We want to sell an engine stand to small garages and home mechanics: you bolt an engine to it by the bell-housing face, wheel it about and turn it over to work on any side. Plan on 4,000 a year. The heaviest engine is 450 kg, with its centre of gravity up to 240 mm out from the bell-housing face. It hangs on four bolts, M12 at most. On the heaviest engines those sit about 250 mm apart in height and 320 mm across. Hole positions shift by up to 50 mm from one engine to the next, and the stand has to follow. I'd like it to take one and a half times the rated load without permanent set.

The engine should turn full circle and lock at steps of 90 degrees or less. The lock has to hold the heaviest engine even when it is mounted 50 mm off balance. One person should turn a balanced 200 kg engine by hand with no more than 250 N. Put the turning axis 700 to 850 mm above the floor.

Garage floors slope and have drains, so the loaded stand must stay up when tilted 10 degrees in any direction, and one person must be able to steer it. Empty, it should be no more than 900 mm wide and 1,050 mm long, and under 30 kg so that two people can easily lift it into a van. It ships knocked down and the customer puts it together with ordinary spanners. Expect damp, unheated rooms and plenty of oil.

**Design reasoning**

**What the engine does to the stand**

450 kg is 4.41 kN. I need about 55 mm between my mounting plate and the block for bolt heads and fingers, so the centre of gravity hangs 295 mm ahead of the plate. I work with 300. The overhang decides nearly everything: 4.41 kN × 240 mm is 1.06 kN·m at the block's face. With the bolt rows 250 mm apart, each upper mounting point is pulled with about 2.1 kN and each lower one pushed as hard. Mounting 50 mm off balance adds 220 N·m of torque about the turning axis.

**One leg under the engine**

The base is an I: a wide rear crossmember, one leg running forward under the engine, and a short front crossmember. Two legs, one at each side, would also carry the load. But the post's moment would then reach them by twisting the rear crossmember, and the customer would have a second long joint to bolt up. One leg takes the moment straight from the post.

The wheelbase is 700 mm and the engine's centre falls about 333 mm ahead of the rear axle, so front and rear share the weight nearly equally. The rear wheels run on fixed axles, which keep the stand tracking and let the rear crossmember sit low. The front pair are swivel casters for steering. Both are bought 75 mm iron wheels rated at 250 kg, and the casters have brakes.

Leg and crossmembers are 50 × 50 × 4 tube in S355. The casters push up with 2.1 kN, 582 mm ahead of the leg's support: 1.22 kN·m over 9,830 mm³ is 124 MPa. The 4 mm wall also bears the M10 frame bolts at 25 N·m without spacers inside.

**A joint that tightens the way the load does**

The leg slides 145 mm into a 60 × 60 × 4 socket under the post, with 2 mm of play. The load lifts the leg against the socket's roof at the mouth (10.5 kN) and presses its tail on the floor (8.4 kN). A clamp screw from above, 28 mm inside the mouth, would have to hold down about 13 kN on its tip. So I put the screw below, where it lifts the leg onto the roof, and a second bolt draws the tail down onto the floor. Both press as the load does, and the load passes from tube to tube. With the play taken up, the column pitches 0.8° forward.

The same bent 6 mm bracket serves at both ends of the leg. At the front it is welded to the leg and lies on the crossmember. At the rear it is welded under the socket and lies on the other one. The vertical load goes through plate contact, not through bolts.

**A post that leans back**

The post is 80 × 40 × 3 tube, deep side fore and aft. At the top, 4.41 kN × 378 mm is 1.67 kN·m, and over 13,100 mm³ that is about 127 MPa. An upright post would bend forward under load and point the head at the floor. Leaning it 5.7° (6.5° on the socket, less the pitch) points the head upward, so the engine's weight keeps the head seated. A 6 mm gusset stiffens the foot on the side the post bends towards.

**Turning and locking**

The head turns on a 59 mm spindle in a greased sleeve bored to 60 and 135 long. The 1 mm of play allows for weld distortion. Bending at the sleeve's mouth is 4.41 kN × 320 mm = 1.41 kN·m, or 145 MPa in a 4.5 mm wall.

A split sleeve clamped on the spindle could lock at any angle. But 220 N·m at 29.5 mm radius is 7.5 kN of friction, which takes some 50 kN of squeeze even at a coefficient of 0.15. A 12 mm pin dropped through sleeve and spindle does it with 75 MPa of bearing: 4.0 kN on 12 × 4.5 mm. Three holes drilled right through give six positions. Four holes would give eight, and an exact quarter turn, but would cut the webs between them from 18 to 10 mm, so I stay with three.

For turning I considered a worm gear. With 200 kg the sleeve's two ends press with 11.3 kN together; × 0.15 × 29.5 mm is 50 N·m. A hand 300 mm out on a bar needs about 170 N, so I left out the gear and its weight. The bar is 20 × 4 tube, 420 long, sliding through the spindle's tail, and it stops the head from sliding forward out of the sleeve. A clip near each end keeps it there; with one clip it could drop out as the head turns. At the longest reach the outer clip is 368 mm from the axis, which leaves the hand its place 300 mm out. A bar 380 long would put that clip at 328, under the hand.

**Reaching the bolts**

A plate with four slots carries four arms, each with one M14 bolt. The bolt slides 60 mm in the upper slots and 65 mm in the lower, and the arm swings about it. Each arm ends in a bush bored 13 for M12 bolts. Once the block is on, it ties the four ends together, so no arm can swing alone.

The arms are 30 × 30 × 4 drawn tube. Upright, 2.1 kN × 106 mm over the drilled section's 1,780 mm³ is about 125 MPa. Part way round, at about 37°, one corner sees 2.8 kN, or 167 MPa, and the weight across the bush adds to that if the bush is free to tilt. Tight engine bolts hold the bush square and lower that. Tube of 25 × 25 × 4 has only 926 mm³ when drilled and would see 320 MPa there, which leaves no room for one and a half times the load. The plate is 12 mm S355. Its average bending beside the spindle is near 100 MPa, but stress gathers at the slots' inner ends.

The sleeve stands 60 mm ahead of the post's axis, so the arm bolts' tips pass the post with 7.7 mm to spare.

**Making 4,000 a year**

That number pays for saws, drill jigs and weld fixtures, but hardly for press dies. So the frame is stock tube, sawn and drilled; plates are laser cut, and the bracket is bent on a brake. Spindle, sleeve and stub axles are turned. The post's saddle is milled. Weldments are MIG welded and powder coated against damp and oil, with running faces and threads masked. Pin and fasteners are zinc plated. Wheels, casters, caps, clips and fasteners are bought.

**Putting it together**

The column (bracket, socket, post, gusset, sleeve) is welded and coated as one piece. Rear wheels go on their axles, and casters into the front crossmember before its end caps, because their nuts sit inside the tube. All this is done at the factory. The customer bolts the column to the rear crossmember. The leg slides into the socket, the tail bolt is tightened with its nut held through the leg's open end, and then the clamp screw. The front crossmember bolts on. Last come the arms on the head, the greased spindle in the sleeve, pin, bar and clips.

**Check against the brief**

- *450 kg:* to be tested. Tubes and spindle have margin. If the engine bolts work loose, the arms could reach an estimated 210 MPa in a locked position, against a yield of 355, and more while turning. Small spots at the plate's slot ends may yield.
- *1.5 times the load without set:* missed. With tight engine bolts the arms hold, at 167 × 1.5 = 250 MPa against 355. With loose ones they see 210 × 1.5 = 315 in a locked position, and the higher stress while turning has still to be worked out. The plate's slot ends would take a slight set. The head needs a thicker plate, to be worked out at the slot ends. It calls for longer arm bolts, whose tips must still pass the post.
- *M12 bolts, 50 mm of adjustment:* the bolts are met, with 13 mm bushes. The adjustment is missed. Inward from the 320 × 250 pattern the holes can move 50 mm in width or in height, but not in both at once, which needs a second, shorter set of arms. Outward, a hole 50 mm further out lies 140 mm from the lower slot's end, and the arm reaches 106. That needs longer slots or arms, unless the buyer tells us this pattern is the largest. With arms pointing outward, a bush comes no nearer than about 160 mm to the centre on the diagonal; smaller patterns need the shorter arms.
- *Full turn, steps of 90° or less:* met, 60°.
- *Lock at 50 mm off balance:* met, 75 MPa on the pin's holes against a yield of 355.
- *250 N at 200 kg:* about 170 N, to be tested since it rests on the grease. A 450 kg engine takes some 370 N.
- *Axis height:* met, 775 mm at the plate.
- *10° of tilt:* met with all four wheels on the floor. The engine's centre is 805 mm up and at least 248 mm inside the side edge, which gives 17°, or about 14° when 50 mm off balance. With one caster hanging over a drain it is only about 73 mm inside, or 5°, and 34 mm, or 2°, when 50 mm off balance: missed there. The front crossmember must reach past the casters, with a foot just off the floor under each end to catch it; reach and clearance have to be worked out, also for a drain lying across the way, which can take caster and foot together. With a rear wheel over a drain the centre lies up to about 104 mm outside the line from the other rear wheel to the far caster, and the stand tips: missed too. The rear crossmember needs feet as well.
- *Size:* met, 784 wide over the axles and 939 long from brake pedals to spindle.
- *Mass:* met at about 26.8 kg as modelled, but open with the changes asked for here. I had budgeted 22; plate and tube walls took most of the rest. The thicker plate, the longer crossmember, the feet front and rear, any longer or extra arms, rear brakes, and whatever the 250 kg wheels and the brakes weigh beyond what is drawn must all fit in the 3.2 kg left, and have to be weighed.
- *Steering:* the casters steer the stand, but the push that 450 kg needs is to be tested. If one caster drops into a drain, the other takes up to 2.2 kN, and with the engine off balance one rear wheel takes 2.0 kN. Both are more than a 200 kg wheel may carry (1.96 kN), so all four are rated 250 kg (2.45 kN).
- *Knocked down, ordinary spanners:* met, with wheels and casters fitted at the factory. The rear wheels' circlips need pliers, and the caster nuts leave little room for a spanner.
- *Damp and oil:* to be tested. Several tube ends stay open.

The casters' brakes alone can't hold the stand on every slope. At 10° with the casters uphill they carry 27% of the weight and would need a friction coefficient of 0.65, more than iron finds on concrete. The rear wheels need brakes or chocks too; the hold on a sloping, oily floor is to be tested. With the pin out, an unbalanced engine swings heavy side down. Raising the worst one again takes about 330 N·m, the 220 off balance plus some 110 of friction in the sleeve: 1.1 kN on the bar, too much for a hand. So a hoist must hold any engine not known to balance while the pin is out, and a label at the pin says so; the model leaves the label out.

The model that follows doesn't yet have the thicker head plate, the longer front crossmember, the feet front and rear, or brakes or chocks for the rear wheels. All hold up release, as does the brakes' test, since each guards against a falling, tipping or runaway engine. The slots and arms for the full adjustment are still to be drawn too.

design.py (build123d, millimetres) builds the pieces and their assembly, and ends with product, the parts list, where each made piece names the folder of its shop programs. Its other words: bodies: what moves as one, the first standing still; joins: how the copies of a body hold; joints: a tree, each at 0 in the pose drawn; after: joints that move first; holds_by: the pair that keeps a setting, or hand, or load; flexible: thin and springy; stops: copies that meet at the end of a range; rolls: how it runs on the floor; order: each copy with the way it comes from, and how far; show: about six seconds of the product at work; comes_out: pulls right out; along: threaded on before the wire is fixed; carries: the load of its use; yearly: how many are made in a year; spec: the ratings, loads, sizes and flows of such a product; turn: leaves its place by turning.

FILE: design.py
"""Engine stand for 450 kg: I-shaped base, leaning post, pin-locked rotating head with four arms."""
from math import atan, cos, degrees, radians, sin, sqrt, tan

from build123d import *


# Base
TUBE, TUBE_R = 50, 6
TUBE_WALL = 4
REAR_L, FRONT_L, WHEELBASE = 690, 400, 700
SOCKET, SOCKET_WALL, SOCKET_R, SOCKET_L, SOCKET_Y = 60, 4, 6, 150, -118
LEG_INSERT = 145  # length of leg inside the socket
CLAMP_AT, CLAMP_BOLT_L = 28, 25  # from the socket's mouth; lifts the leg against the roof there, as the load does
TAIL_BOLT_L = 80  # up through crossmember and socket; draws the leg's tail onto the floor, as the load does
SOCKET_HOLE = 12.5
WELD_NUT_AF, WELD_NUT_H, WELD_NUT_PILOT = 17, 8, (12.4, 1.15)  # DIN 929 M10
BRACKET_L, BRACKET_W, BRACKET_H, BRACKET_T = 150, 50, 55, 6
BRACKET_R = 5  # inside the bend; under the tube's corner radius, so that both flanges seat
FRAME_PITCH, FRAME_HOLE, FRAME_BOLT_L = 116, 11, 70
CAP_T, CAP_R = 3, 3
PLUG, PLUG_L, PLUG_WALL, RIBS, RIB_T, RIB_PITCH = 38, 15, 2, 3, 1, 4

# Wheels and casters
WHEEL_D, WHEEL_W, WHEEL_DRAFT, WHEEL_FILLET = 75, 30, 3, 3
WHEEL_BORE, WHEEL_PLAY = 12.7, 0.5  # plain greased bore of 1/2 inch
RIM_T, RIM_R, WEB_T, HUB_D = 5, 1.5, 5, 24
WEB_HOLES, WEB_HOLE, WEB_PCD = 6, 11, 44
AXLE_D, AXLE_SEAT, AXLE_OUT, JOURNAL_D, JOURNAL_L = 20, 35, 8, 12, 39
GROOVE_D, GROOVE_W, CLIP_T = 11.5, 1.1, 1  # seat for a DIN 471 circlip 12 x 1
EDGE = 0.5
CASTER_X, CASTER_H, CASTER_TRAIL, CASTER_SWIVELS = 172, 104, 28, (-6, 9)
STEM_D, STEM_L, STEM_HOLE, KINGPIN_D = 12, 25, 13, 14
RACE_D, RACE_TOP, RACE_H, RACE_LIP, STEM_FLATS = 46, 5, 9, 3, 24
FORK_D, FORK_W, FORK_T, FORK_TOP, FORK_SKIRT, FORK_NOSE, CASTER_AXLE = 52, 40, 2.5, 18, 20, 10, 8
PEDAL_W, PEDAL_L = 30, 52  # of the caster's brake; reaches out past the wheel

# Column
POST_W, POST_D, POST_R = 40, 80, 6
POST_WALL = 3
POST_Y, POST_L, LEAN = -13, 607, 6.5  # foot, distance from there to the sleeve's axis, lean on the socket
GUSSET_T, GUSSET_RUN, GUSSET_RISE, GUSSET_TIP = 6, 58, 62, 3
SLEEVE_D, SLEEVE_BORE, SLEEVE_L = 70, 60, 135  # packed with lithium grease
SLEEVE_FRONT = 60  # from its mouth to the post's axis and the locking pin

# Head
SPINDLE_D, SPINDLE_BORE, SPINDLE_SET = 59, 50, 5  # its end is set back in the plate for the front ring weld
SPINDLE_L, SPINDLE_LEAD = 185, 2
COLLAR_D, COLLAR_L, END_PLAY = 65, 8, 0.2  # seats the plate, takes the rear ring weld, rides on the sleeve
PLATE_W, PLATE_H, PLATE_TOP, PLATE_R, PLATE_BORE = 250, 145, 78, 2, 59.5
PLATE_T = 12
SLOT_W, SLOT_ANGLE, SLOT_DROP = 14.5, 30, 43
UPPER_SLOT, LOWER_SLOT = (55, 115), (32, 97)  # from and to, along each slot
INDEX_HOLES, PIN_HOLE = 6, 13
PIN_D, PIN_L, EYE_R, EYE_TAIL = 12, 100, 18, 4
HANDLE_D, HANDLE_WALL, HANDLE_OUT = 20, 4, 170  # a sliding tommy bar; one end is set so far from the axis
HANDLE_L, CLIP_AT = 420, 10  # a clip so far from each end keeps it in the spindle
HANDLE_AT, HANDLE_HOLE = 168, 21  # behind the plate's face
R_CLIP_WIRE, R_CLIP_HOLE, R_CLIP_EYE = 4, 4.5, 24  # DIN 11024
ARM, ARM_R, ARM_L, ARM_TAIL, ARM_PITCH, ARM_HOLE, ARM_BOLT_L = 30, 3, 142, 20, 106, 14.5, 65
ARM_WALL = 4
BUSH_D, BUSH_BORE, BUSH_OUT = 20, 13, 25  # passes engine bolts to M12
BUSH_HOLE = 20.5  # the bush runs through the arm, flush with its back, and takes the engine bolt's clamp

# Fasteners by thread: across flats, head, nut, washer (bore, outside, thickness), spring washer (outside, thickness)
FLATS = {8: 13, 10: 16, 12: 18, 14: 21}
HEAD_H = {8: 5.3, 10: 6.4, 14: 8.8}
NUT_H = {8: 6.8, 10: 8.4, 12: 10.8, 14: 12.8}
WASHER = {12: (13, 24, 2.5), 14: (15, 28, 2.5)}
SPRING_WASHER = {12: (21, 2.5), 14: (24, 3)}

# Sizes that follow
AXLE_Z = WHEEL_D / 2
REAR_Z = AXLE_Z + AXLE_D / 2 + TUBE / 2
SOCKET_Z = REAR_Z + TUBE / 2 + BRACKET_T + SOCKET / 2
SOCKET_FLOOR = SOCKET_Z - SOCKET / 2 + SOCKET_WALL
SLOPE = (SOCKET - 2 * SOCKET_WALL - TUBE) / LEG_INSERT  # of the socket on the leg, with its play taken up
CLAMP_GAP = (LEG_INSERT - CLAMP_AT - 5) * SLOPE  # under the leg, at the edge of the M10 tip
TAIL_Y = SOCKET_Y + LEG_INSERT
LEG_Z = SOCKET_FLOOR + TAIL_Y * SLOPE + TUBE / 2
FRONT_Z = CASTER_H + TUBE / 2
BRACKET_HOLE = BRACKET_T + TUBE / 2  # from the heel
LEG_Y = -WHEELBASE + BRACKET_HOLE
LEG_L = round(TAIL_Y - (SOCKET_FLOOR - AXLE_Z) * SLOPE - LEG_Y)
SHOULDER_X = REAR_L / 2 + AXLE_OUT
GROOVE_AT = WHEEL_PLAY + WHEEL_W + WASHER[12][2]
SADDLE_W = POST_W - 2 * EDGE  # the saddle leaves a narrow land on each wide wall
POST_END = POST_L - sqrt(SLEEVE_D**2 - SADDLE_W**2) / 2
INDEX_AT = PLATE_T + COLLAR_L + END_PLAY + SLEEVE_FRONT
BUSH_L = ARM + BUSH_OUT
BUSH_AT = ARM_PITCH - (BUSH_HOLE - BUSH_D) / 2  # welded against the inner side of its hole
HANDLE_SLIDE = HANDLE_L - HANDLE_OUT - CLIP_AT - (SPINDLE_D + R_CLIP_WIRE) / 2
HANDLE_RETURN = HANDLE_OUT - CLIP_AT - (SPINDLE_D + R_CLIP_WIRE) / 2
PIN_LIFT = PIN_L - EYE_R - PIN_D / 2 + 5

# Each slot: a point on its line, its direction, its ends; then where its bolt is set and how its arm points
SLOTS = [((0, 0), 180 - SLOT_ANGLE, UPPER_SLOT), ((0, 0), SLOT_ANGLE, UPPER_SLOT),
         ((0, -SLOT_DROP), 180, LOWER_SLOT), ((0, -SLOT_DROP), 0, LOWER_SLOT)]
ARM_SETTINGS = [(109, 126), (113, 50), (94, 225), (92, -39)]
BASE = (Align.CENTER, Align.CENTER, Align.MIN)
HANGING = (Align.CENTER, Align.CENTER, Align.MAX)


def box_section(w, h, wall, r):
    with BuildSketch() as section:
        RectangleRounded(w, h, r)
        RectangleRounded(w - 2 * wall, h - 2 * wall, max(r - wall, EDGE), mode=Mode.SUBTRACT)
    return section.sketch


def round_tube(outside, bore, length):
    with BuildPart() as tube:
        Cylinder(outside / 2, length, align=BASE)
        Hole(bore / 2)
    return tube.part


def make_rear_crossmember():
    with BuildPart() as tube:
        with BuildSketch(Plane.YZ):
            add(box_section(TUBE, TUBE, TUBE_WALL, TUBE_R))
        extrude(amount=REAR_L / 2, both=True)
        with Locations(Plane.XZ), GridLocations(FRAME_PITCH, 0, 2, 1):
            Hole(FRAME_HOLE / 2)
        Hole(FRAME_HOLE / 2)  # for the tail bolt
    return tube.part


def make_front_crossmember():
    with BuildPart() as tube:
        with BuildSketch(Plane.YZ):
            add(box_section(TUBE, TUBE, TUBE_WALL, TUBE_R))
        extrude(amount=FRONT_L / 2, both=True)
        with GridLocations(FRAME_PITCH, 0, 2, 1):
            Hole(FRAME_HOLE / 2)
        with GridLocations(2 * CASTER_X, 0, 2, 1):
            Cylinder(STEM_HOLE / 2, TUBE, align=HANGING, mode=Mode.SUBTRACT)
    return tube.part


def make_leg():
    with BuildPart() as tube:
        with BuildSketch(Plane.XZ):
            add(box_section(TUBE, TUBE, TUBE_WALL, TUBE_R))
        extrude(amount=-LEG_L)
        with Locations((0, LEG_L - TAIL_Y, 0)):  # for the tail bolt
            Cylinder(FRAME_HOLE / 2, TUBE, align=HANGING, mode=Mode.SUBTRACT)
    return tube.part


def make_socket():
    with BuildPart() as tube:
        with BuildSketch(Plane.XZ):
            add(box_section(SOCKET, SOCKET, SOCKET_WALL, SOCKET_R))
        extrude(amount=-SOCKET_L)
        with Locations((0, CLAMP_AT, 0)):
            Cylinder(SOCKET_HOLE / 2, SOCKET, align=HANGING, mode=Mode.SUBTRACT)
        with Locations((0, -SOCKET_Y, 0)):  # passes the tail bolt below and drains the post above
            Hole(SOCKET_HOLE / 2)
    return tube.part


def make_bracket():
    """Bent plate with its heel on the x axis; the bolted flange lies along +y, the welded one stands up."""
    with BuildPart() as angle:
        with BuildSketch(Plane.YZ) as section:
            Rectangle(BRACKET_W, BRACKET_T, align=Align.MIN)
            Rectangle(BRACKET_T, BRACKET_H, align=Align.MIN)
            fillet(section.vertices().sort_by_distance((BRACKET_T, BRACKET_T))[0], BRACKET_R)
            fillet(section.vertices().sort_by_distance((0, 0))[0], BRACKET_R + BRACKET_T)
        extrude(amount=BRACKET_L / 2, both=True)
        with Locations((0, BRACKET_HOLE, 0)), GridLocations(FRAME_PITCH, 0, 2, 1):
            Hole(FRAME_HOLE / 2)
        with Locations(Plane.XZ), Locations((0, BRACKET_HOLE)):  # for the tail bolt
            Hole(SOCKET_HOLE / 2)
    return angle.part


def make_post():
    with BuildPart() as tube:
        with BuildSketch(Plane.XY.offset(POST_END)):
            add(box_section(POST_W, POST_D, POST_WALL, POST_R))
        extrude(amount=-POST_END - POST_D)
        split(bisect_by=Plane.XY.rotated((LEAN, 0, 0)))
        with Locations(Plane.XZ), Locations((0, POST_L)):  # saddle for the sleeve
            Hole(SLEEVE_D / 2)
    return tube.part


def gusset_outline():
    lean = GUSSET_RISE * tan(radians(LEAN))
    return [(0, 0), (lean, GUSSET_RISE), (lean - GUSSET_TIP, GUSSET_RISE), (-GUSSET_RUN, GUSSET_TIP), (-GUSSET_RUN, 0)]


def make_gusset():
    with BuildPart() as plate:
        with BuildSketch():
            Polygon(*gusset_outline(), align=None)
        extrude(amount=GUSSET_T)
    return plate.part


def make_sleeve():
    """The post's axis lies on z = 0; the mouth points up."""
    with BuildPart() as tube:
        with Locations((0, 0, SLEEVE_FRONT)):
            Cylinder(SLEEVE_D / 2, SLEEVE_L, align=HANGING)
        Hole(SLEEVE_BORE / 2)
        chamfer(tube.edges(Select.LAST).sort_by(Axis.Z)[-1], EDGE)
        with Locations(Plane.XZ):  # takes the locking pin and vents the post
            Hole(PIN_HOLE / 2)
    return tube.part


def make_spindle():
    """The plate's face lies on z = 0."""
    with BuildPart() as tube:
        with Locations((0, 0, -SPINDLE_SET)):
            Cylinder(SPINDLE_D / 2, SPINDLE_L, align=HANGING)
        chamfer(tube.edges().sort_by(Axis.Z)[0], SPINDLE_LEAD)
        with Locations((0, 0, -PLATE_T)):
            Cylinder(COLLAR_D / 2, COLLAR_L, align=HANGING)
        Hole(SPINDLE_BORE / 2)
        with Locations((0, 0, -INDEX_AT)), PolarLocations(0, INDEX_HOLES // 2, angular_range=180):
            Cylinder(PIN_HOLE / 2, 2 * SPINDLE_D, rotation=(90, 0, 0), mode=Mode.SUBTRACT)
        with Locations((0, 0, -HANDLE_AT)):
            Cylinder(HANDLE_HOLE / 2, 2 * SPINDLE_D, rotation=(0, 90, 0), mode=Mode.SUBTRACT)
    return tube.part


def on_slot(slot, distance):
    (x, y), angle, _ = slot
    return x + distance * cos(radians(angle)), y + distance * sin(radians(angle))


def make_head_plate():
    with BuildPart() as plate:
        with BuildSketch():
            with Locations((0, PLATE_TOP - PLATE_H / 2)):
                RectangleRounded(PLATE_W, PLATE_H, PLATE_R)
            Circle(PLATE_BORE / 2, mode=Mode.SUBTRACT)
            for slot in SLOTS:
                _, angle, (start, end) = slot
                with Locations(on_slot(slot, (start + end) / 2)):
                    SlotCenterToCenter(end - start, SLOT_W, rotation=angle, mode=Mode.SUBTRACT)
        extrude(amount=PLATE_T)
    return plate.part


def make_arm():
    """Lies on z = 0 and points along +x from its bolt hole."""
    with BuildPart() as tube:
        with BuildSketch(Plane(origin=(-ARM_TAIL, 0, ARM / 2), z_dir=(1, 0, 0))):
            add(box_section(ARM, ARM, ARM_WALL, ARM_R))
        extrude(amount=ARM_L)
        Hole(ARM_HOLE / 2)
        with Locations((ARM_PITCH, 0, 0)):
            Hole(BUSH_HOLE / 2)
    return tube.part


def make_arm_bush():
    return round_tube(BUSH_D, BUSH_BORE, BUSH_L)


def make_handle():
    with BuildPart() as tube:
        Cylinder(HANDLE_D / 2, HANDLE_L, rotation=(0, 90, 0))
        Cylinder(HANDLE_D / 2 - HANDLE_WALL, HANDLE_L, rotation=(0, 90, 0), mode=Mode.SUBTRACT)
        chamfer(tube.edges().filter_by(GeomType.CIRCLE).group_by(SortBy.RADIUS)[-1], 2 * EDGE)
        with Locations(Plane.XZ), GridLocations(HANDLE_L - 2 * CLIP_AT, 0, 2, 1):
            Hole(R_CLIP_HOLE / 2)
    return tube.part


def make_locking_pin():
    """The tail of the eye rests on z = 0; the shank points down."""
    top = PIN_D / 2 + EYE_R
    with BuildPart() as pin:
        with BuildLine(Plane.YZ):
            shank = Line((0, top - PIN_L), (0, top))
            eye = JernArc(shank @ 1, shank % 1, EYE_R, -270)
            Line((EYE_R, PIN_D / 2), (EYE_R - EYE_TAIL, PIN_D / 2))
        with BuildSketch(Plane.XY.offset(top - PIN_L)):
            Circle(PIN_D / 2)
        sweep()
        chamfer(pin.faces().filter_by(GeomType.PLANE).edges(), 2 * EDGE)
    return pin.part


def make_stub_axle():
    """The shoulder lies on z = 0; the journal points up."""
    with BuildPart() as axle:
        Cylinder(AXLE_D / 2, AXLE_SEAT + AXLE_OUT, align=HANGING)
        Cylinder(JOURNAL_D / 2, JOURNAL_L, align=BASE)
        levels = axle.edges().filter_by(GeomType.CIRCLE).group_by(Axis.Z)
        chamfer(levels[0] + levels[-1] + levels[1].sort_by(SortBy.RADIUS)[-1:], EDGE)
        with BuildSketch(Plane.XY.offset(GROOVE_AT)):
            Circle(AXLE_D / 2)
            Circle(GROOVE_D / 2, mode=Mode.SUBTRACT)
        extrude(amount=GROOVE_W, mode=Mode.SUBTRACT)
    return axle.part


# Bought parts

def make_wheel(bore):
    """Iron wheel with a pierced web; its middle lies on z = 0."""
    side, web, slope = WHEEL_W / 2, WEB_T / 2, tan(radians(WHEEL_DRAFT))
    tread, rim, hub, depth = WHEEL_D / 2, WHEEL_D / 2 - RIM_T, HUB_D / 2, side - web
    with BuildPart() as wheel:
        with BuildSketch(Plane.XZ) as section:
            Polygon((0, 0), (tread, 0), (tread - side * slope, side), (rim + depth * slope, side), (rim, web),
                    (hub + depth * slope, web), (hub, side), (0, side), align=None)
            fillet(section.vertices().group_by(Axis.Y)[1], WHEEL_FILLET)
            fillet([v for v in section.vertices() if v.X > rim and v.Y > depth], RIM_R)
            mirror(about=Plane.XZ)
        revolve(axis=Axis.Z)
        Hole(bore / 2)
        chamfer(wheel.edges(Select.LAST).filter_by(GeomType.CIRCLE), EDGE)
        with PolarLocations(WEB_PCD / 2, WEB_HOLES):
            Hole(WEB_HOLE / 2)
    return wheel.part


def make_end_cap():
    """The cover's back lies on z = 0; the plug points down, its ribs drawn as the tube's bore squeezes them."""
    bore = TUBE - 2 * TUBE_WALL
    with BuildPart() as cap:
        with BuildSketch():
            RectangleRounded(TUBE, TUBE, CAP_R)
        extrude(amount=CAP_T)
        fillet(cap.edges().group_by(Axis.Z)[-1], 2 * EDGE)
        Box(PLUG, PLUG, PLUG_L, align=HANGING)
        with BuildSketch(*[Plane.XY.offset(-(k + 1) * RIB_PITCH) for k in range(RIBS)]):
            RectangleRounded(bore, bore, TUBE_R - TUBE_WALL)
        extrude(amount=-RIB_T)
        Box(PLUG - 2 * PLUG_WALL, PLUG - 2 * PLUG_WALL, PLUG_L, align=HANGING, mode=Mode.SUBTRACT)
    return cap.part


def hexagon(flats, height):
    with BuildPart() as prism:
        with BuildSketch():
            RegularPolygon(flats / 2, 6, major_radius=False)
        extrude(amount=height)
        with BuildSketch(Plane.XZ):
            Polygon((0, 0), (flats / 2, 0), (flats / 2 + height * 0.85, height / 2), (flats / 2, height), (0, height),
                    align=None)
        revolve(axis=Axis.Z, mode=Mode.INTERSECT)
    return prism.part


def make_bolt(d, length):
    with BuildPart() as bolt:
        add(hexagon(FLATS[d], HEAD_H[d]))
        Cylinder(d / 2, length, align=HANGING)
        chamfer(bolt.edges().sort_by(Axis.Z)[0], 0.6)
    return bolt.part


def make_nut(d):
    with BuildPart() as nut:
        add(hexagon(FLATS[d], NUT_H[d]))
        Hole(d / 2)
    return nut.part


def make_lock_nut(d):
    with BuildPart() as nut:
        add(hexagon(FLATS[d], NUT_H[d]))
        with Locations((0, 0, NUT_H[d])):
            Cone(0.47 * FLATS[d], 0.4 * FLATS[d], 0.3 * d, align=BASE)
        Hole(d / 2)
    return nut.part


def make_weld_nut(d):
    pilot, height = WELD_NUT_PILOT
    with BuildPart() as nut:
        add(hexagon(WELD_NUT_AF, WELD_NUT_H))
        Cylinder(pilot / 2, height, align=HANGING)
        Hole(d / 2)
    return nut.part


def make_washer(d):
    bore, outside, thickness = WASHER[d]
    return round_tube(outside, bore, thickness)


def make_spring_washer(d):
    """Pressed flat, as it sits under its nut."""
    outside, thickness = SPRING_WASHER[d]
    with BuildPart() as ring:
        add(round_tube(outside, d + 0.2, thickness))
        Box(outside, 1, thickness, align=(Align.MIN, Align.CENTER, Align.MIN), mode=Mode.SUBTRACT)
    return ring.part


def make_circlip():
    with BuildPart() as clip:
        with BuildSketch():
            with Locations((0, 0.4)):
                Circle(GROOVE_D / 2 + 1.6)
            with Locations((0, -GROOVE_D / 2 - 1.5)), GridLocations(4.4, 0, 2, 1):
                Circle(1.8)
                Circle(0.85, mode=Mode.SUBTRACT)
            Circle(GROOVE_D / 2, mode=Mode.SUBTRACT)
            Rectangle(1, GROOVE_D, align=(Align.CENTER, Align.MAX), mode=Mode.SUBTRACT)
        extrude(amount=CLIP_T)
    return clip.part


def make_r_clip():
    """The straight leg runs through the handle along y; the bowed leg lies over it."""
    bow_r, eye_r = (HANDLE_D + R_CLIP_WIRE) / 2, R_CLIP_EYE / 2
    with BuildPart() as clip:
        with BuildLine():
            bow = CenterArc((0, 0), bow_r, 45, -90)
            waist = JernArc(bow @ 1, bow % 1, R_CLIP_WIRE, 90)
            neck = PolarLine(waist @ 1, eye_r * (1 + sqrt(2)) - bow_r, -45)
            eye = JernArc(neck @ 1, neck % 1, eye_r, -225)
            Line(eye @ 1, (0, R_CLIP_EYE))
        with BuildSketch(Plane(origin=bow @ 0, z_dir=bow % 0)):
            Circle(R_CLIP_WIRE / 2)
        sweep()
    return clip.part


def make_caster_stem():
    """Threaded stem, upper race and kingpin; z = 0 bears on the crossmember."""
    crown = RACE_TOP + RACE_H
    with BuildPart() as stem:
        with Locations((0, 0, -crown)):
            Cylinder(RACE_D / 2, RACE_H, align=BASE)
        fillet(stem.edges().sort_by(Axis.Z)[-1], RACE_H - RACE_LIP - 1)
        fillet(stem.edges().sort_by(Axis.Z)[0], RACE_LIP)
        with Locations((0, 0, -RACE_TOP)):  # for a spanner
            add(hexagon(STEM_FLATS, RACE_TOP))
        Cylinder(STEM_D / 2, STEM_L, align=BASE)
        Cylinder(KINGPIN_D / 2, FORK_TOP + FORK_T + 0.2, align=HANGING)
        with Locations((0, 0, -FORK_TOP - FORK_T - 0.2)):  # lower race
            Cylinder(KINGPIN_D, FORK_T, align=HANGING)
    return stem.part

def make_caster_fork():
    """Pressed fork in the stem's frame; the wheel trails toward -y."""
    axle_z, reach = AXLE_Z - CASTER_H, CASTER_TRAIL + FORK_NOSE
    with BuildSketch() as plan:
        Circle(FORK_D / 2)
        with Locations((0, -reach)):
            Rectangle(FORK_W, 2 * FORK_NOSE, align=(Align.CENTER, Align.MIN))
        Polygon((FORK_D / 2 - 0.5, -5), (-FORK_D / 2 + 0.5, -5), (-FORK_W / 2, FORK_NOSE - CASTER_TRAIL),
                (FORK_W / 2, FORK_NOSE - CASTER_TRAIL), align=None)
    with BuildPart() as fork:
        with BuildSketch(Plane.XY.offset(-FORK_TOP)):
            add(plan.sketch)
        extrude(amount=-CASTER_H)
        fillet(fork.edges().group_by(Axis.Z)[-1].group_by(Axis.Y)[1:], FORK_T)
        with BuildSketch(Plane.XY.offset(-FORK_TOP - FORK_T)):
            add(plan.sketch)
            offset(amount=-FORK_T)
            Rectangle(FORK_W - 2 * FORK_T, reach, align=(Align.CENTER, Align.MAX))
        extrude(amount=-CASTER_H, mode=Mode.SUBTRACT)
        with BuildSketch(Plane.YZ) as side:
            Polygon((-reach, 0), (-reach, axle_z - 2.5 * FORK_NOSE), (FORK_D / 2 - FORK_NOSE, -FORK_TOP - FORK_SKIRT),
                    (FORK_D, -FORK_TOP - FORK_SKIRT), (FORK_D, 0), align=None)
            fillet(side.vertices().sort_by(Axis.Y)[0], FORK_NOSE)
        extrude(amount=FORK_D, both=True, mode=Mode.INTERSECT)
        with Locations((0, 0, -FORK_TOP)):  # the ball track, raised in the crown
            Cylinder(RACE_D / 2, FORK_TOP - RACE_TOP - RACE_H, align=BASE)
        fillet(fork.edges().sort_by(Axis.Z)[-1], RACE_LIP)
        Hole(KINGPIN_D / 2 + 0.1)
        # The brake's pedal, the axle bolt and its nut are drawn in one with the fork
        with Locations((0, -CASTER_TRAIL, -FORK_TOP)):
            Box(PEDAL_W, PEDAL_L, FORK_T, align=(Align.CENTER, Align.MAX, Align.MAX))
        with Locations(Plane.YZ), Locations((-CASTER_TRAIL, axle_z, FORK_W / 2)):
            add(make_bolt(CASTER_AXLE, FORK_W + CASTER_AXLE))
        with Locations(Plane.YZ), Locations((-CASTER_TRAIL, axle_z, -FORK_W / 2 - NUT_H[CASTER_AXLE])):
            add(hexagon(FLATS[CASTER_AXLE], NUT_H[CASTER_AXLE]))
    return fork.part

# Places. Column and rear crossmember pitch about the rear axle until the socket bears on the level leg.
# The head's frame lies on the plate's face: x to the right, y up, z toward the engine.
REAR = Pos(0, 0, AXLE_Z) * Rot(degrees(atan(SLOPE)), 0, 0) * Pos(0, 0, -AXLE_Z)
POST = REAR * Pos(0, POST_Y, SOCKET_Z + SOCKET / 2) * Rot(-LEAN, 0, 0)
SLEEVE = POST * Pos(0, 0, POST_L) * Rot(90, 0, 0)
HEAD = SLEEVE * Pos(0, 0, INDEX_AT)
PIN = POST * Pos(0, 0, POST_L + SLEEVE_D / 2)
HANDLE = HEAD * Pos(HANDLE_OUT - HANDLE_L / 2, 0, -HANDLE_AT)
ARMS = [HEAD * Pos(*on_slot(slot, at)) * Rot(0, 0, angle) for slot, (at, angle) in zip(SLOTS, ARM_SETTINGS)]
ARM_BACKS = [place * Pos(0, 0, -PLATE_T) * Rot(180, 0, 0) for place in ARMS]
SIDES = (-1, 1)
AXLES = [Pos(s * SHOULDER_X, 0, AXLE_Z) * Rot(0, s * 90, 0) for s in SIDES]
CASTERS = [Pos(s * CASTER_X, -WHEELBASE, CASTER_H) for s in SIDES]
FORKS = [place * Rot(0, 0, angle) for place, angle in zip(CASTERS, CASTER_SWIVELS)]
CASTER_WHEELS = [place * Pos(0, -CASTER_TRAIL, AXLE_Z - CASTER_H) * Rot(0, 90, 0) for place in FORKS]
REAR_BOLTS = [REAR * Pos(s * FRAME_PITCH / 2, -TUBE / 2, REAR_Z) * Rot(90, 0, 0) * Rot(0, 0, 30) for s in SIDES]
FRONT_BOLTS = [Pos(s * FRAME_PITCH / 2, -WHEELBASE, FRONT_Z + BRACKET_HOLE) for s in SIDES]
FRAME_BACKS = [place * Pos(0, 0, -TUBE - BRACKET_T) * Rot(180, 0, 0) for place in REAR_BOLTS + FRONT_BOLTS]
TAIL_BOLT = REAR * Pos(0, 0, REAR_Z - TUBE / 2) * Rot(180, 0, 0)
TAIL_NUT = REAR * Pos(0, 0, SOCKET_FLOOR + TUBE_WALL + (TAIL_Y + FLATS[10] / 2) * SLOPE) * Rot(0, 0, 30)
WELD_NUT = REAR * Pos(0, SOCKET_Y + CLAMP_AT, SOCKET_Z - SOCKET / 2) * Rot(180, 0, 0)
CLAMP = WELD_NUT * Pos(0, 0, CLAMP_BOLT_L - SOCKET_WALL - CLAMP_GAP)
GUSSET = REAR * Pos(-GUSSET_T / 2, POST_Y - POST_D / 2 / cos(radians(LEAN)), SOCKET_Z + SOCKET / 2) * Location(Plane.YZ)

if __name__ == "__main__":
    bracket, axle, wheel, cap = make_bracket(), make_stub_axle(), make_wheel(WHEEL_BORE), make_end_cap()
    arm, bush, circlip, r_clip = make_arm(), make_arm_bush(), make_circlip(), make_r_clip()
    stem, fork, caster_wheel = make_caster_stem(), make_caster_fork(), make_wheel(CASTER_AXLE + 0.2)
    frame_bolt, arm_bolt = make_bolt(10, FRAME_BOLT_L), make_bolt(14, ARM_BOLT_L)
    washer = {d: make_washer(d) for d in WASHER}
    spring = {d: make_spring_washer(d) for d in SPRING_WASHER}
    nut, lock_nut = {d: make_nut(d) for d in SPRING_WASHER}, make_lock_nut(10)
    assembly = Compound(children=[
        REAR * Pos(0, 0, REAR_Z) * make_rear_crossmember(),  # Rear crossmember-1
        *[place * axle for place in AXLES],  # Stub axle
        *[place * Pos(0, 0, (WHEEL_PLAY + WHEEL_W) / 2) * wheel for place in AXLES],  # Rear wheel
        *[place * Pos(0, 0, WHEEL_PLAY + WHEEL_W) * washer[12] for place in AXLES],  # Wheel washer
        *[place * Pos(0, 0, GROOVE_AT + GROOVE_W - CLIP_T) * circlip for place in AXLES],  # Circlip
        REAR * Pos(0, BRACKET_HOLE, REAR_Z + BRACKET_HOLE) * Rot(-90, 180, 0) * bracket,  # Bracket-1
        REAR * Pos(0, SOCKET_Y, SOCKET_Z) * make_socket(),  # Socket-1
        WELD_NUT * make_weld_nut(10),  # Weld nut-1
        CLAMP * make_bolt(10, CLAMP_BOLT_L),  # Clamp bolt-1
        TAIL_BOLT * make_bolt(10, TAIL_BOLT_L),  # Tail bolt-1
        POST * make_post(),  # Post-1
        GUSSET * make_gusset(),  # Gusset-1
        SLEEVE * make_sleeve(),  # Sleeve-1
        Pos(0, LEG_Y, LEG_Z) * make_leg(),  # Leg-1
        Pos(0, LEG_Y, FRONT_Z + BRACKET_HOLE) * Rot(180, 0, 0) * bracket,  # Bracket-2
        Pos(0, -WHEELBASE, FRONT_Z) * make_front_crossmember(),  # Front crossmember-1
        *[Pos(s * FRONT_L / 2, -WHEELBASE, FRONT_Z) * Rot(0, s * 90, 0) * cap for s in SIDES],  # End cap
        *[place * frame_bolt for place in REAR_BOLTS + FRONT_BOLTS],  # Frame bolt
        *[place * lock_nut for place in FRAME_BACKS + [TAIL_NUT]],  # Frame nut
        *[place * stem for place in CASTERS],  # Caster stem
        *[place * fork for place in FORKS],  # Caster fork
        *[place * caster_wheel for place in CASTER_WHEELS],  # Caster wheel
        *[place * Pos(0, 0, TUBE_WALL) * washer[12] for place in CASTERS],  # Caster washer
        *[place * Pos(0, 0, TUBE_WALL + WASHER[12][2]) * spring[12] for place in CASTERS],  # Caster spring washer
        *[place * Pos(0, 0, TUBE_WALL + WASHER[12][2] + SPRING_WASHER[12][1]) * nut[12] for place in CASTERS],  # Caster nut
        HEAD * Pos(0, 0, -PLATE_T) * make_head_plate(),  # Head plate-1
        HEAD * make_spindle(),  # Spindle-1
        PIN * make_locking_pin(),  # Locking pin-1
        HANDLE * make_handle(),  # Handle-1
        *[HANDLE * Pos(s * (HANDLE_L / 2 - CLIP_AT), 0, 0) * Rot(0, 90, 0) * r_clip for s in SIDES],  # Handle clip
        *[place * arm for place in ARMS],  # Arm
        *[place * Pos(BUSH_AT, 0, 0) * bush for place in ARMS],  # Arm bush
        *[place * Pos(0, 0, ARM + WASHER[14][2]) * arm_bolt for place in ARMS],  # Arm bolt
        *[place * washer[14] for place in [p * Pos(0, 0, ARM) for p in ARMS] + ARM_BACKS],  # Arm washer
        *[place * Pos(0, 0, WASHER[14][2]) * spring[14] for place in ARM_BACKS],  # Arm spring washer
        *[place * Pos(0, 0, WASHER[14][2] + SPRING_WASHER[14][1]) * nut[14] for place in ARM_BACKS],  # Arm nut
    ])


def at(place, x=0, y=0, z=0):
    return list((place * Pos(x, y, z)).position)


def way(place, x=0, y=0, z=0):
    return list((place * Pos(x, y, z)).position - place.position)


def made(folder, finish, material="structural steel S355"):
    return {"folder": folder, "material": material, "finish": finish}


def put(name, direction, travel):
    return {"put": [name], "from": direction, "travel": travel}


RED, BLACK, ZINC = "#e01208 paint", "#1c1c1c paint", "zinc steel"
CASTER = "swivel caster with brake, iron wheel 75 x 30, stem M12 x 25, 250 kg"
UP, DOWN, FRONT, BACK = [0, 0, 1], [0, 0, -1], [0, -1, 0], [0, 1, 0]
OUT, IN, POST_UP, POST_DOWN = way(HEAD, z=1), way(HEAD, z=-1), way(POST, z=1), way(POST, z=-1)
OVER, UNDER, AHEAD, BEHIND = way(REAR, z=1), way(REAR, z=-1), way(REAR, y=-1), way(REAR, y=1)
ENDS = [(1, [-1, 0, 0]), (2, [1, 0, 0])]
FOUR = range(1, 5)
BUSHES = [f"Arm bush-{n}" for n in FOUR]
SWINGS = [(-192, 118), (-113.5, 194), (-111.5, 201), (-210.5, 103)]  # until each arm meets its neighbour as set
RATED, OVERHANG = 4410, 300  # 450 kg; its centre of gravity ahead of the plate
BUSH_ENDS = [place * Pos(BUSH_AT, 0, BUSH_L) for place in ARMS]
BUSH_ROWS = (BUSH_ENDS[0].position - BUSH_ENDS[2].position).dot(Vector(POST_UP))
BUSH_PULL = RATED * (OVERHANG - BUSH_L) / BUSH_ROWS / 2  # the overhang pulls each upper bush and pushes each lower one


def arm_joints(n):
    # One nut, tightened to 70 N m, holds both settings; slackening it first is no joint of its own
    slot, (setting, _), place = SLOTS[n - 1], ARM_SETTINGS[n - 1], ARMS[n - 1]
    _, angle, (start, end) = slot
    return [{"name": f"slot {n}", "type": "slide", "on": "head", "moves": f"bolt {n}", "at": at(place),
             "axis": way(HEAD * Rot(0, 0, angle), x=1), "range": [start - setting, end - setting],
             "holds_by": [f"Arm washer-{n + 4}", "Head plate-1"]},
            {"name": f"swing {n}", "type": "hinge", "on": f"bolt {n}", "moves": f"arm {n}", "at": at(place),
             "axis": OUT, "range": SWINGS[n - 1], "holds_by": [f"Arm-{n}", "Head plate-1"]}]


def bush_load(n, side):
    force = Vector(OUT) * side * BUSH_PULL + Vector(DOWN) * RATED / 4
    return {"on": f"Arm bush-{n}", "newtons": round(force.length), "way": list(force.normalized()),
            "at": at(BUSH_ENDS[n - 1])}


def wheel_joints(n):
    return [{"name": f"rear wheel {n}", "type": "hinge", "on": "frame", "moves": f"rear wheel {n}",
             "at": at(AXLES[n - 1], z=WHEEL_W / 2), "axis": [1, 0, 0]},
            {"name": f"swivel {n}", "type": "hinge", "on": "frame", "moves": f"fork {n}",
             "at": at(CASTERS[n - 1], z=-FORK_TOP), "axis": UP},
            {"name": f"caster wheel {n}", "type": "hinge", "on": f"fork {n}", "moves": f"caster wheel {n}",
             "at": at(CASTER_WHEELS[n - 1]), "axis": way(FORKS[n - 1], x=1)}]


def arm_steps(n):
    return [{"group": f"arm {n}", "steps": [{"put": [f"Arm-{n}"]}, put(f"Arm bush-{n}", OUT, BUSH_L)]},
            put(f"@arm {n}", OUT, 20), put(f"Arm washer-{n}", OUT, 20), put(f"Arm bolt-{n}", OUT, ARM_BOLT_L + 10),
            put(f"Arm washer-{n + 4}", IN, 30), put(f"Arm spring washer-{n}", IN, 30), put(f"Arm nut-{n}", IN, 30)]


def caster_steps(n, outward):
    through_end = [[0, 0, STEM_L - TUBE_WALL + 1], [50 * outward[0], 0, 0]]
    return [{"put": [f"Caster stem-{n}", f"Caster fork-{n}", f"Caster wheel-{n}"], "from": DOWN, "travel": 40},
            *[{"put": [f"Caster {part}-{n}"], "path": through_end} for part in ("washer", "spring washer", "nut")],
            put(f"End cap-{n}", outward, 20)]


def bolt_steps(n, head_side, nut_side):
    return [put(f"Frame bolt-{n}", head_side, 80), put(f"Frame nut-{n}", nut_side, 25)]


product = {
    "name": "Engine stand",
    "yearly": 4000,
    "pieces": {
        "Rear crossmember": made("rear_crossmember", RED),
        "Stub axle": made("stub_axle", RED),
        "Rear wheel": {"bought": "iron wheel 75 x 30, plain bore 1/2 inch, 250 kg", "finish": BLACK, "material": "cast iron"},
        "Bracket": made("bracket", BLACK),  # in the bending grade S355MC, which takes half a thickness
        "Socket": made("socket", BLACK),
        "Post": made("post", BLACK),
        "Gusset": made("gusset", BLACK, "mild steel S235"),
        "Sleeve": made("sleeve", BLACK),
        "Leg": made("leg", BLACK),
        "Front crossmember": made("front_crossmember", RED),
        "End cap": {"bought": "ribbed tube insert 50 x 50, for walls 3 to 5", "finish": "black plastic", "material": "LDPE"},
        "Head plate": made("head_plate", BLACK),
        "Spindle": made("spindle", BLACK),
        "Locking pin": made("locking_pin", ZINC),
        "Handle": made("handle", RED),
        "Arm": made("arm", RED),
        "Arm bush": made("arm_bush", RED),
        "Caster stem": {"bought": CASTER, "finish": ZINC, "material": "steel", "threads": [
            {"male": True, "d": STEM_D, "pitch": 1.75, "from": [0, 0, 0], "to": [0, 0, STEM_L]}]},
        "Caster fork": {"bought": CASTER, "finish": ZINC, "material": "steel"},
        "Caster wheel": {"bought": CASTER, "finish": BLACK, "material": "cast iron"},
        "Caster washer": {"bought": "ISO7089 M12"},
        "Caster spring washer": {"bought": "DIN 127 spring washer M12", "finish": ZINC, "material": "spring steel"},
        "Caster nut": {"bought": "ISO4032 M12"},
        "Wheel washer": {"bought": "ISO7089 M12"},
        "Circlip": {"bought": "DIN 471 circlip 12 x 1", "finish": ZINC, "material": "spring steel", "flexible": True},
        "Weld nut": {"bought": "DIN 929 weld nut M10", "finish": BLACK, "material": "mild steel S235", "threads": [
            {"male": False, "d": 10, "pitch": 1.5, "from": [0, 0, 0], "to": [0, 0, WELD_NUT_H]}]},
        "Clamp bolt": {"bought": f"ISO4017 M10x{CLAMP_BOLT_L}"},
        "Tail bolt": {"bought": f"ISO4017 M10x{TAIL_BOLT_L}"},
        "Frame bolt": {"bought": f"ISO4017 M10x{FRAME_BOLT_L}"},
        "Frame nut": {"bought": "ISO7040 M10"},
        "Handle clip": {"bought": f"DIN 11024 spring clip {R_CLIP_WIRE}", "finish": ZINC, "material": "spring steel", "flexible": True},
        "Arm bolt": {"bought": f"ISO4017 M14x{ARM_BOLT_L}"},
        "Arm washer": {"bought": "ISO7089 M14"},
        "Arm spring washer": {"bought": "DIN 127 spring washer M14", "finish": ZINC, "material": "spring steel"},
        "Arm nut": {"bought": "ISO4032 M14"},
    },
    "bodies": {
        "frame": ["Rear crossmember-1"],
        "head": ["Head plate-1", "Spindle-1"],
        "pin": ["Locking pin-1"],
        "handle": ["Handle-1", "Handle clip-1", "Handle clip-2"],
        **{f"bolt {n}": [f"Arm bolt-{n}", f"Arm washer-{n}", f"Arm washer-{n + 4}", f"Arm spring washer-{n}",
                         f"Arm nut-{n}"] for n in FOUR},
        **{f"arm {n}": [f"Arm-{n}", f"Arm bush-{n}"] for n in FOUR},
        **{f"rear wheel {n}": [f"Rear wheel-{n}"] for n, _ in ENDS},
        **{f"fork {n}": [f"Caster fork-{n}"] for n, _ in ENDS},
        **{f"caster wheel {n}": [f"Caster wheel-{n}"] for n, _ in ENDS},
    },
    "joins": [  # MIG welds; their beads are not drawn
        *[[f"Stub axle-{n}", "Rear crossmember-1", "weld"] for n, _ in ENDS],
        *[[name, "Socket-1", "weld"] for name in ("Bracket-1", "Weld nut-1", "Post-1", "Gusset-1")],
        ["Gusset-1", "Post-1", "weld"], ["Sleeve-1", "Post-1", "weld"],
        ["Bracket-2", "Leg-1", "weld"], ["Spindle-1", "Head plate-1", "weld"],
        *[[f"Arm bush-{n}", f"Arm-{n}", "weld"] for n in FOUR],
        *[[f"End cap-{n}", "Front crossmember-1", "press"] for n, _ in ENDS],
        *[[f"Handle clip-{n}", "Handle-1", "clamp"] for n, _ in ENDS],
    ],
    "joints": [
        {"name": "pin", "type": "slide", "on": "frame", "moves": "pin", "at": at(PIN), "axis": POST_UP,
         "range": [0, PIN_LIFT], "comes_out": True},
        # A greased plain bearing; with pin and handle out, the head also pulls forward out of it
        {"name": "turn", "type": "hinge", "on": "frame", "moves": "head", "at": at(SLEEVE), "axis": OUT,
         "after": {"pin": PIN_LIFT}, "holds_by": ["Locking pin-1", "Spindle-1"]},
        {"name": "handle", "type": "slide", "on": "head", "moves": "handle", "at": at(HANDLE), "axis": [-1, 0, 0],
         "range": [-HANDLE_SLIDE, HANDLE_RETURN]},
        *[joint for n in FOUR for joint in arm_joints(n)],
        *[joint for n, _ in ENDS for joint in wheel_joints(n)],
    ],
    "stops": [
        {"joint": "pin", "at": 0, "between": ["Locking pin-1", "Sleeve-1"]},
        {"joint": "handle", "at": -HANDLE_SLIDE, "between": ["Handle clip-1", "Spindle-1"]},
        {"joint": "handle", "at": HANDLE_RETURN, "between": ["Handle clip-2", "Spindle-1"]},
        *[{"joint": f"slot {n}", "at": end, "between": [f"Arm bolt-{n}", "Head plate-1"]}
          for n in FOUR for end in arm_joints(n)[0]["range"]],
    ],
    "rolls": {"along": BACK, "wheels": [[f"{kind.lower()} wheel {n}", f"{kind} wheel-{n}"]
                                         for kind in ("Rear", "Caster") for n, _ in ENDS]},
    "order": [
        {"put": ["Rear crossmember-1"]},
        *[put(f"Stub axle-{n}", UNDER, 20) for n, _ in ENDS],
        *[put(f"{name}-{n}", outward, 50) for n, outward in ENDS for name in ("Rear wheel", "Wheel washer", "Circlip")],
        {"group": "column", "steps": [
            {"put": ["Socket-1"]}, put("Weld nut-1", UNDER, 20), put("Bracket-1", UNDER, 20), put("Post-1", OVER, 20),
            put("Gusset-1", AHEAD, 20), put("Sleeve-1", POST_UP, 20)]},
        put("@column", OVER, 60), *bolt_steps(1, AHEAD, BEHIND), *bolt_steps(2, AHEAD, BEHIND),
        {"group": "front axle", "steps": [
            {"put": ["Front crossmember-1"]}, *[step for end in ENDS for step in caster_steps(*end)]]},
        {"group": "leg", "steps": [{"put": ["Leg-1"]}, put("Bracket-2", FRONT, 20)]},
        put("@leg", FRONT, LEG_INSERT + 10), put("Tail bolt-1", UNDER, TAIL_BOLT_L),
        {"put": ["Frame nut-5"], "path": [way(REAR, z=18), way(REAR, y=50)]}, put("Clamp bolt-1", UNDER, CLAMP_BOLT_L),
        put("@front axle", FRONT, 60), *bolt_steps(3, UP, DOWN), *bolt_steps(4, UP, DOWN),
        {"group": "head", "steps": [
            {"put": ["Head plate-1"]}, put("Spindle-1", IN, 20), *[step for n in FOUR for step in arm_steps(n)]]},
        put("@head", OUT, SPINDLE_L), put("Locking pin-1", POST_UP, PIN_LIFT),
        put("Handle-1", [1, 0, 0], HANDLE_L), *[put(f"Handle clip-{n}", POST_DOWN, 60) for n, _ in ENDS],
    ],
    "show": [
        {"move": {"roll": 150, **{f"swivel {n}": -CASTER_SWIVELS[n - 1] for n, _ in ENDS}}, "seconds": 1},
        {"move": {"slot 1": -30, "slot 2": -34, "slot 3": -30, "slot 4": -28,
                  "swing 1": -20, "swing 2": 20, "swing 3": -20, "swing 4": 20}, "seconds": 1},
        {"move": {"pin": PIN_LIFT, "handle": -HANDLE_SLIDE}, "seconds": 0.9},
        {"move": {"turn": -180}, "seconds": 2.5},
        {"move": {"pin": 0}, "seconds": 0.7},
    ],
    "carries": [{"on": BUSHES, "newtons": RATED}],
    "spec": {"size": [780, None, None], "grams": 26800,
             # The overhung engine: its share on an upper and a lower arm, and all of it on head, column and base
             "loads": [bush_load(2, 1), bush_load(3, -1),
                       {"on": "Head plate-1", "newtons": RATED, "way": DOWN, "at": at(HEAD, z=OVERHANG)},
                       {"joint": "turn", "newton_metres": 220}]},  # held by the locking pin
}
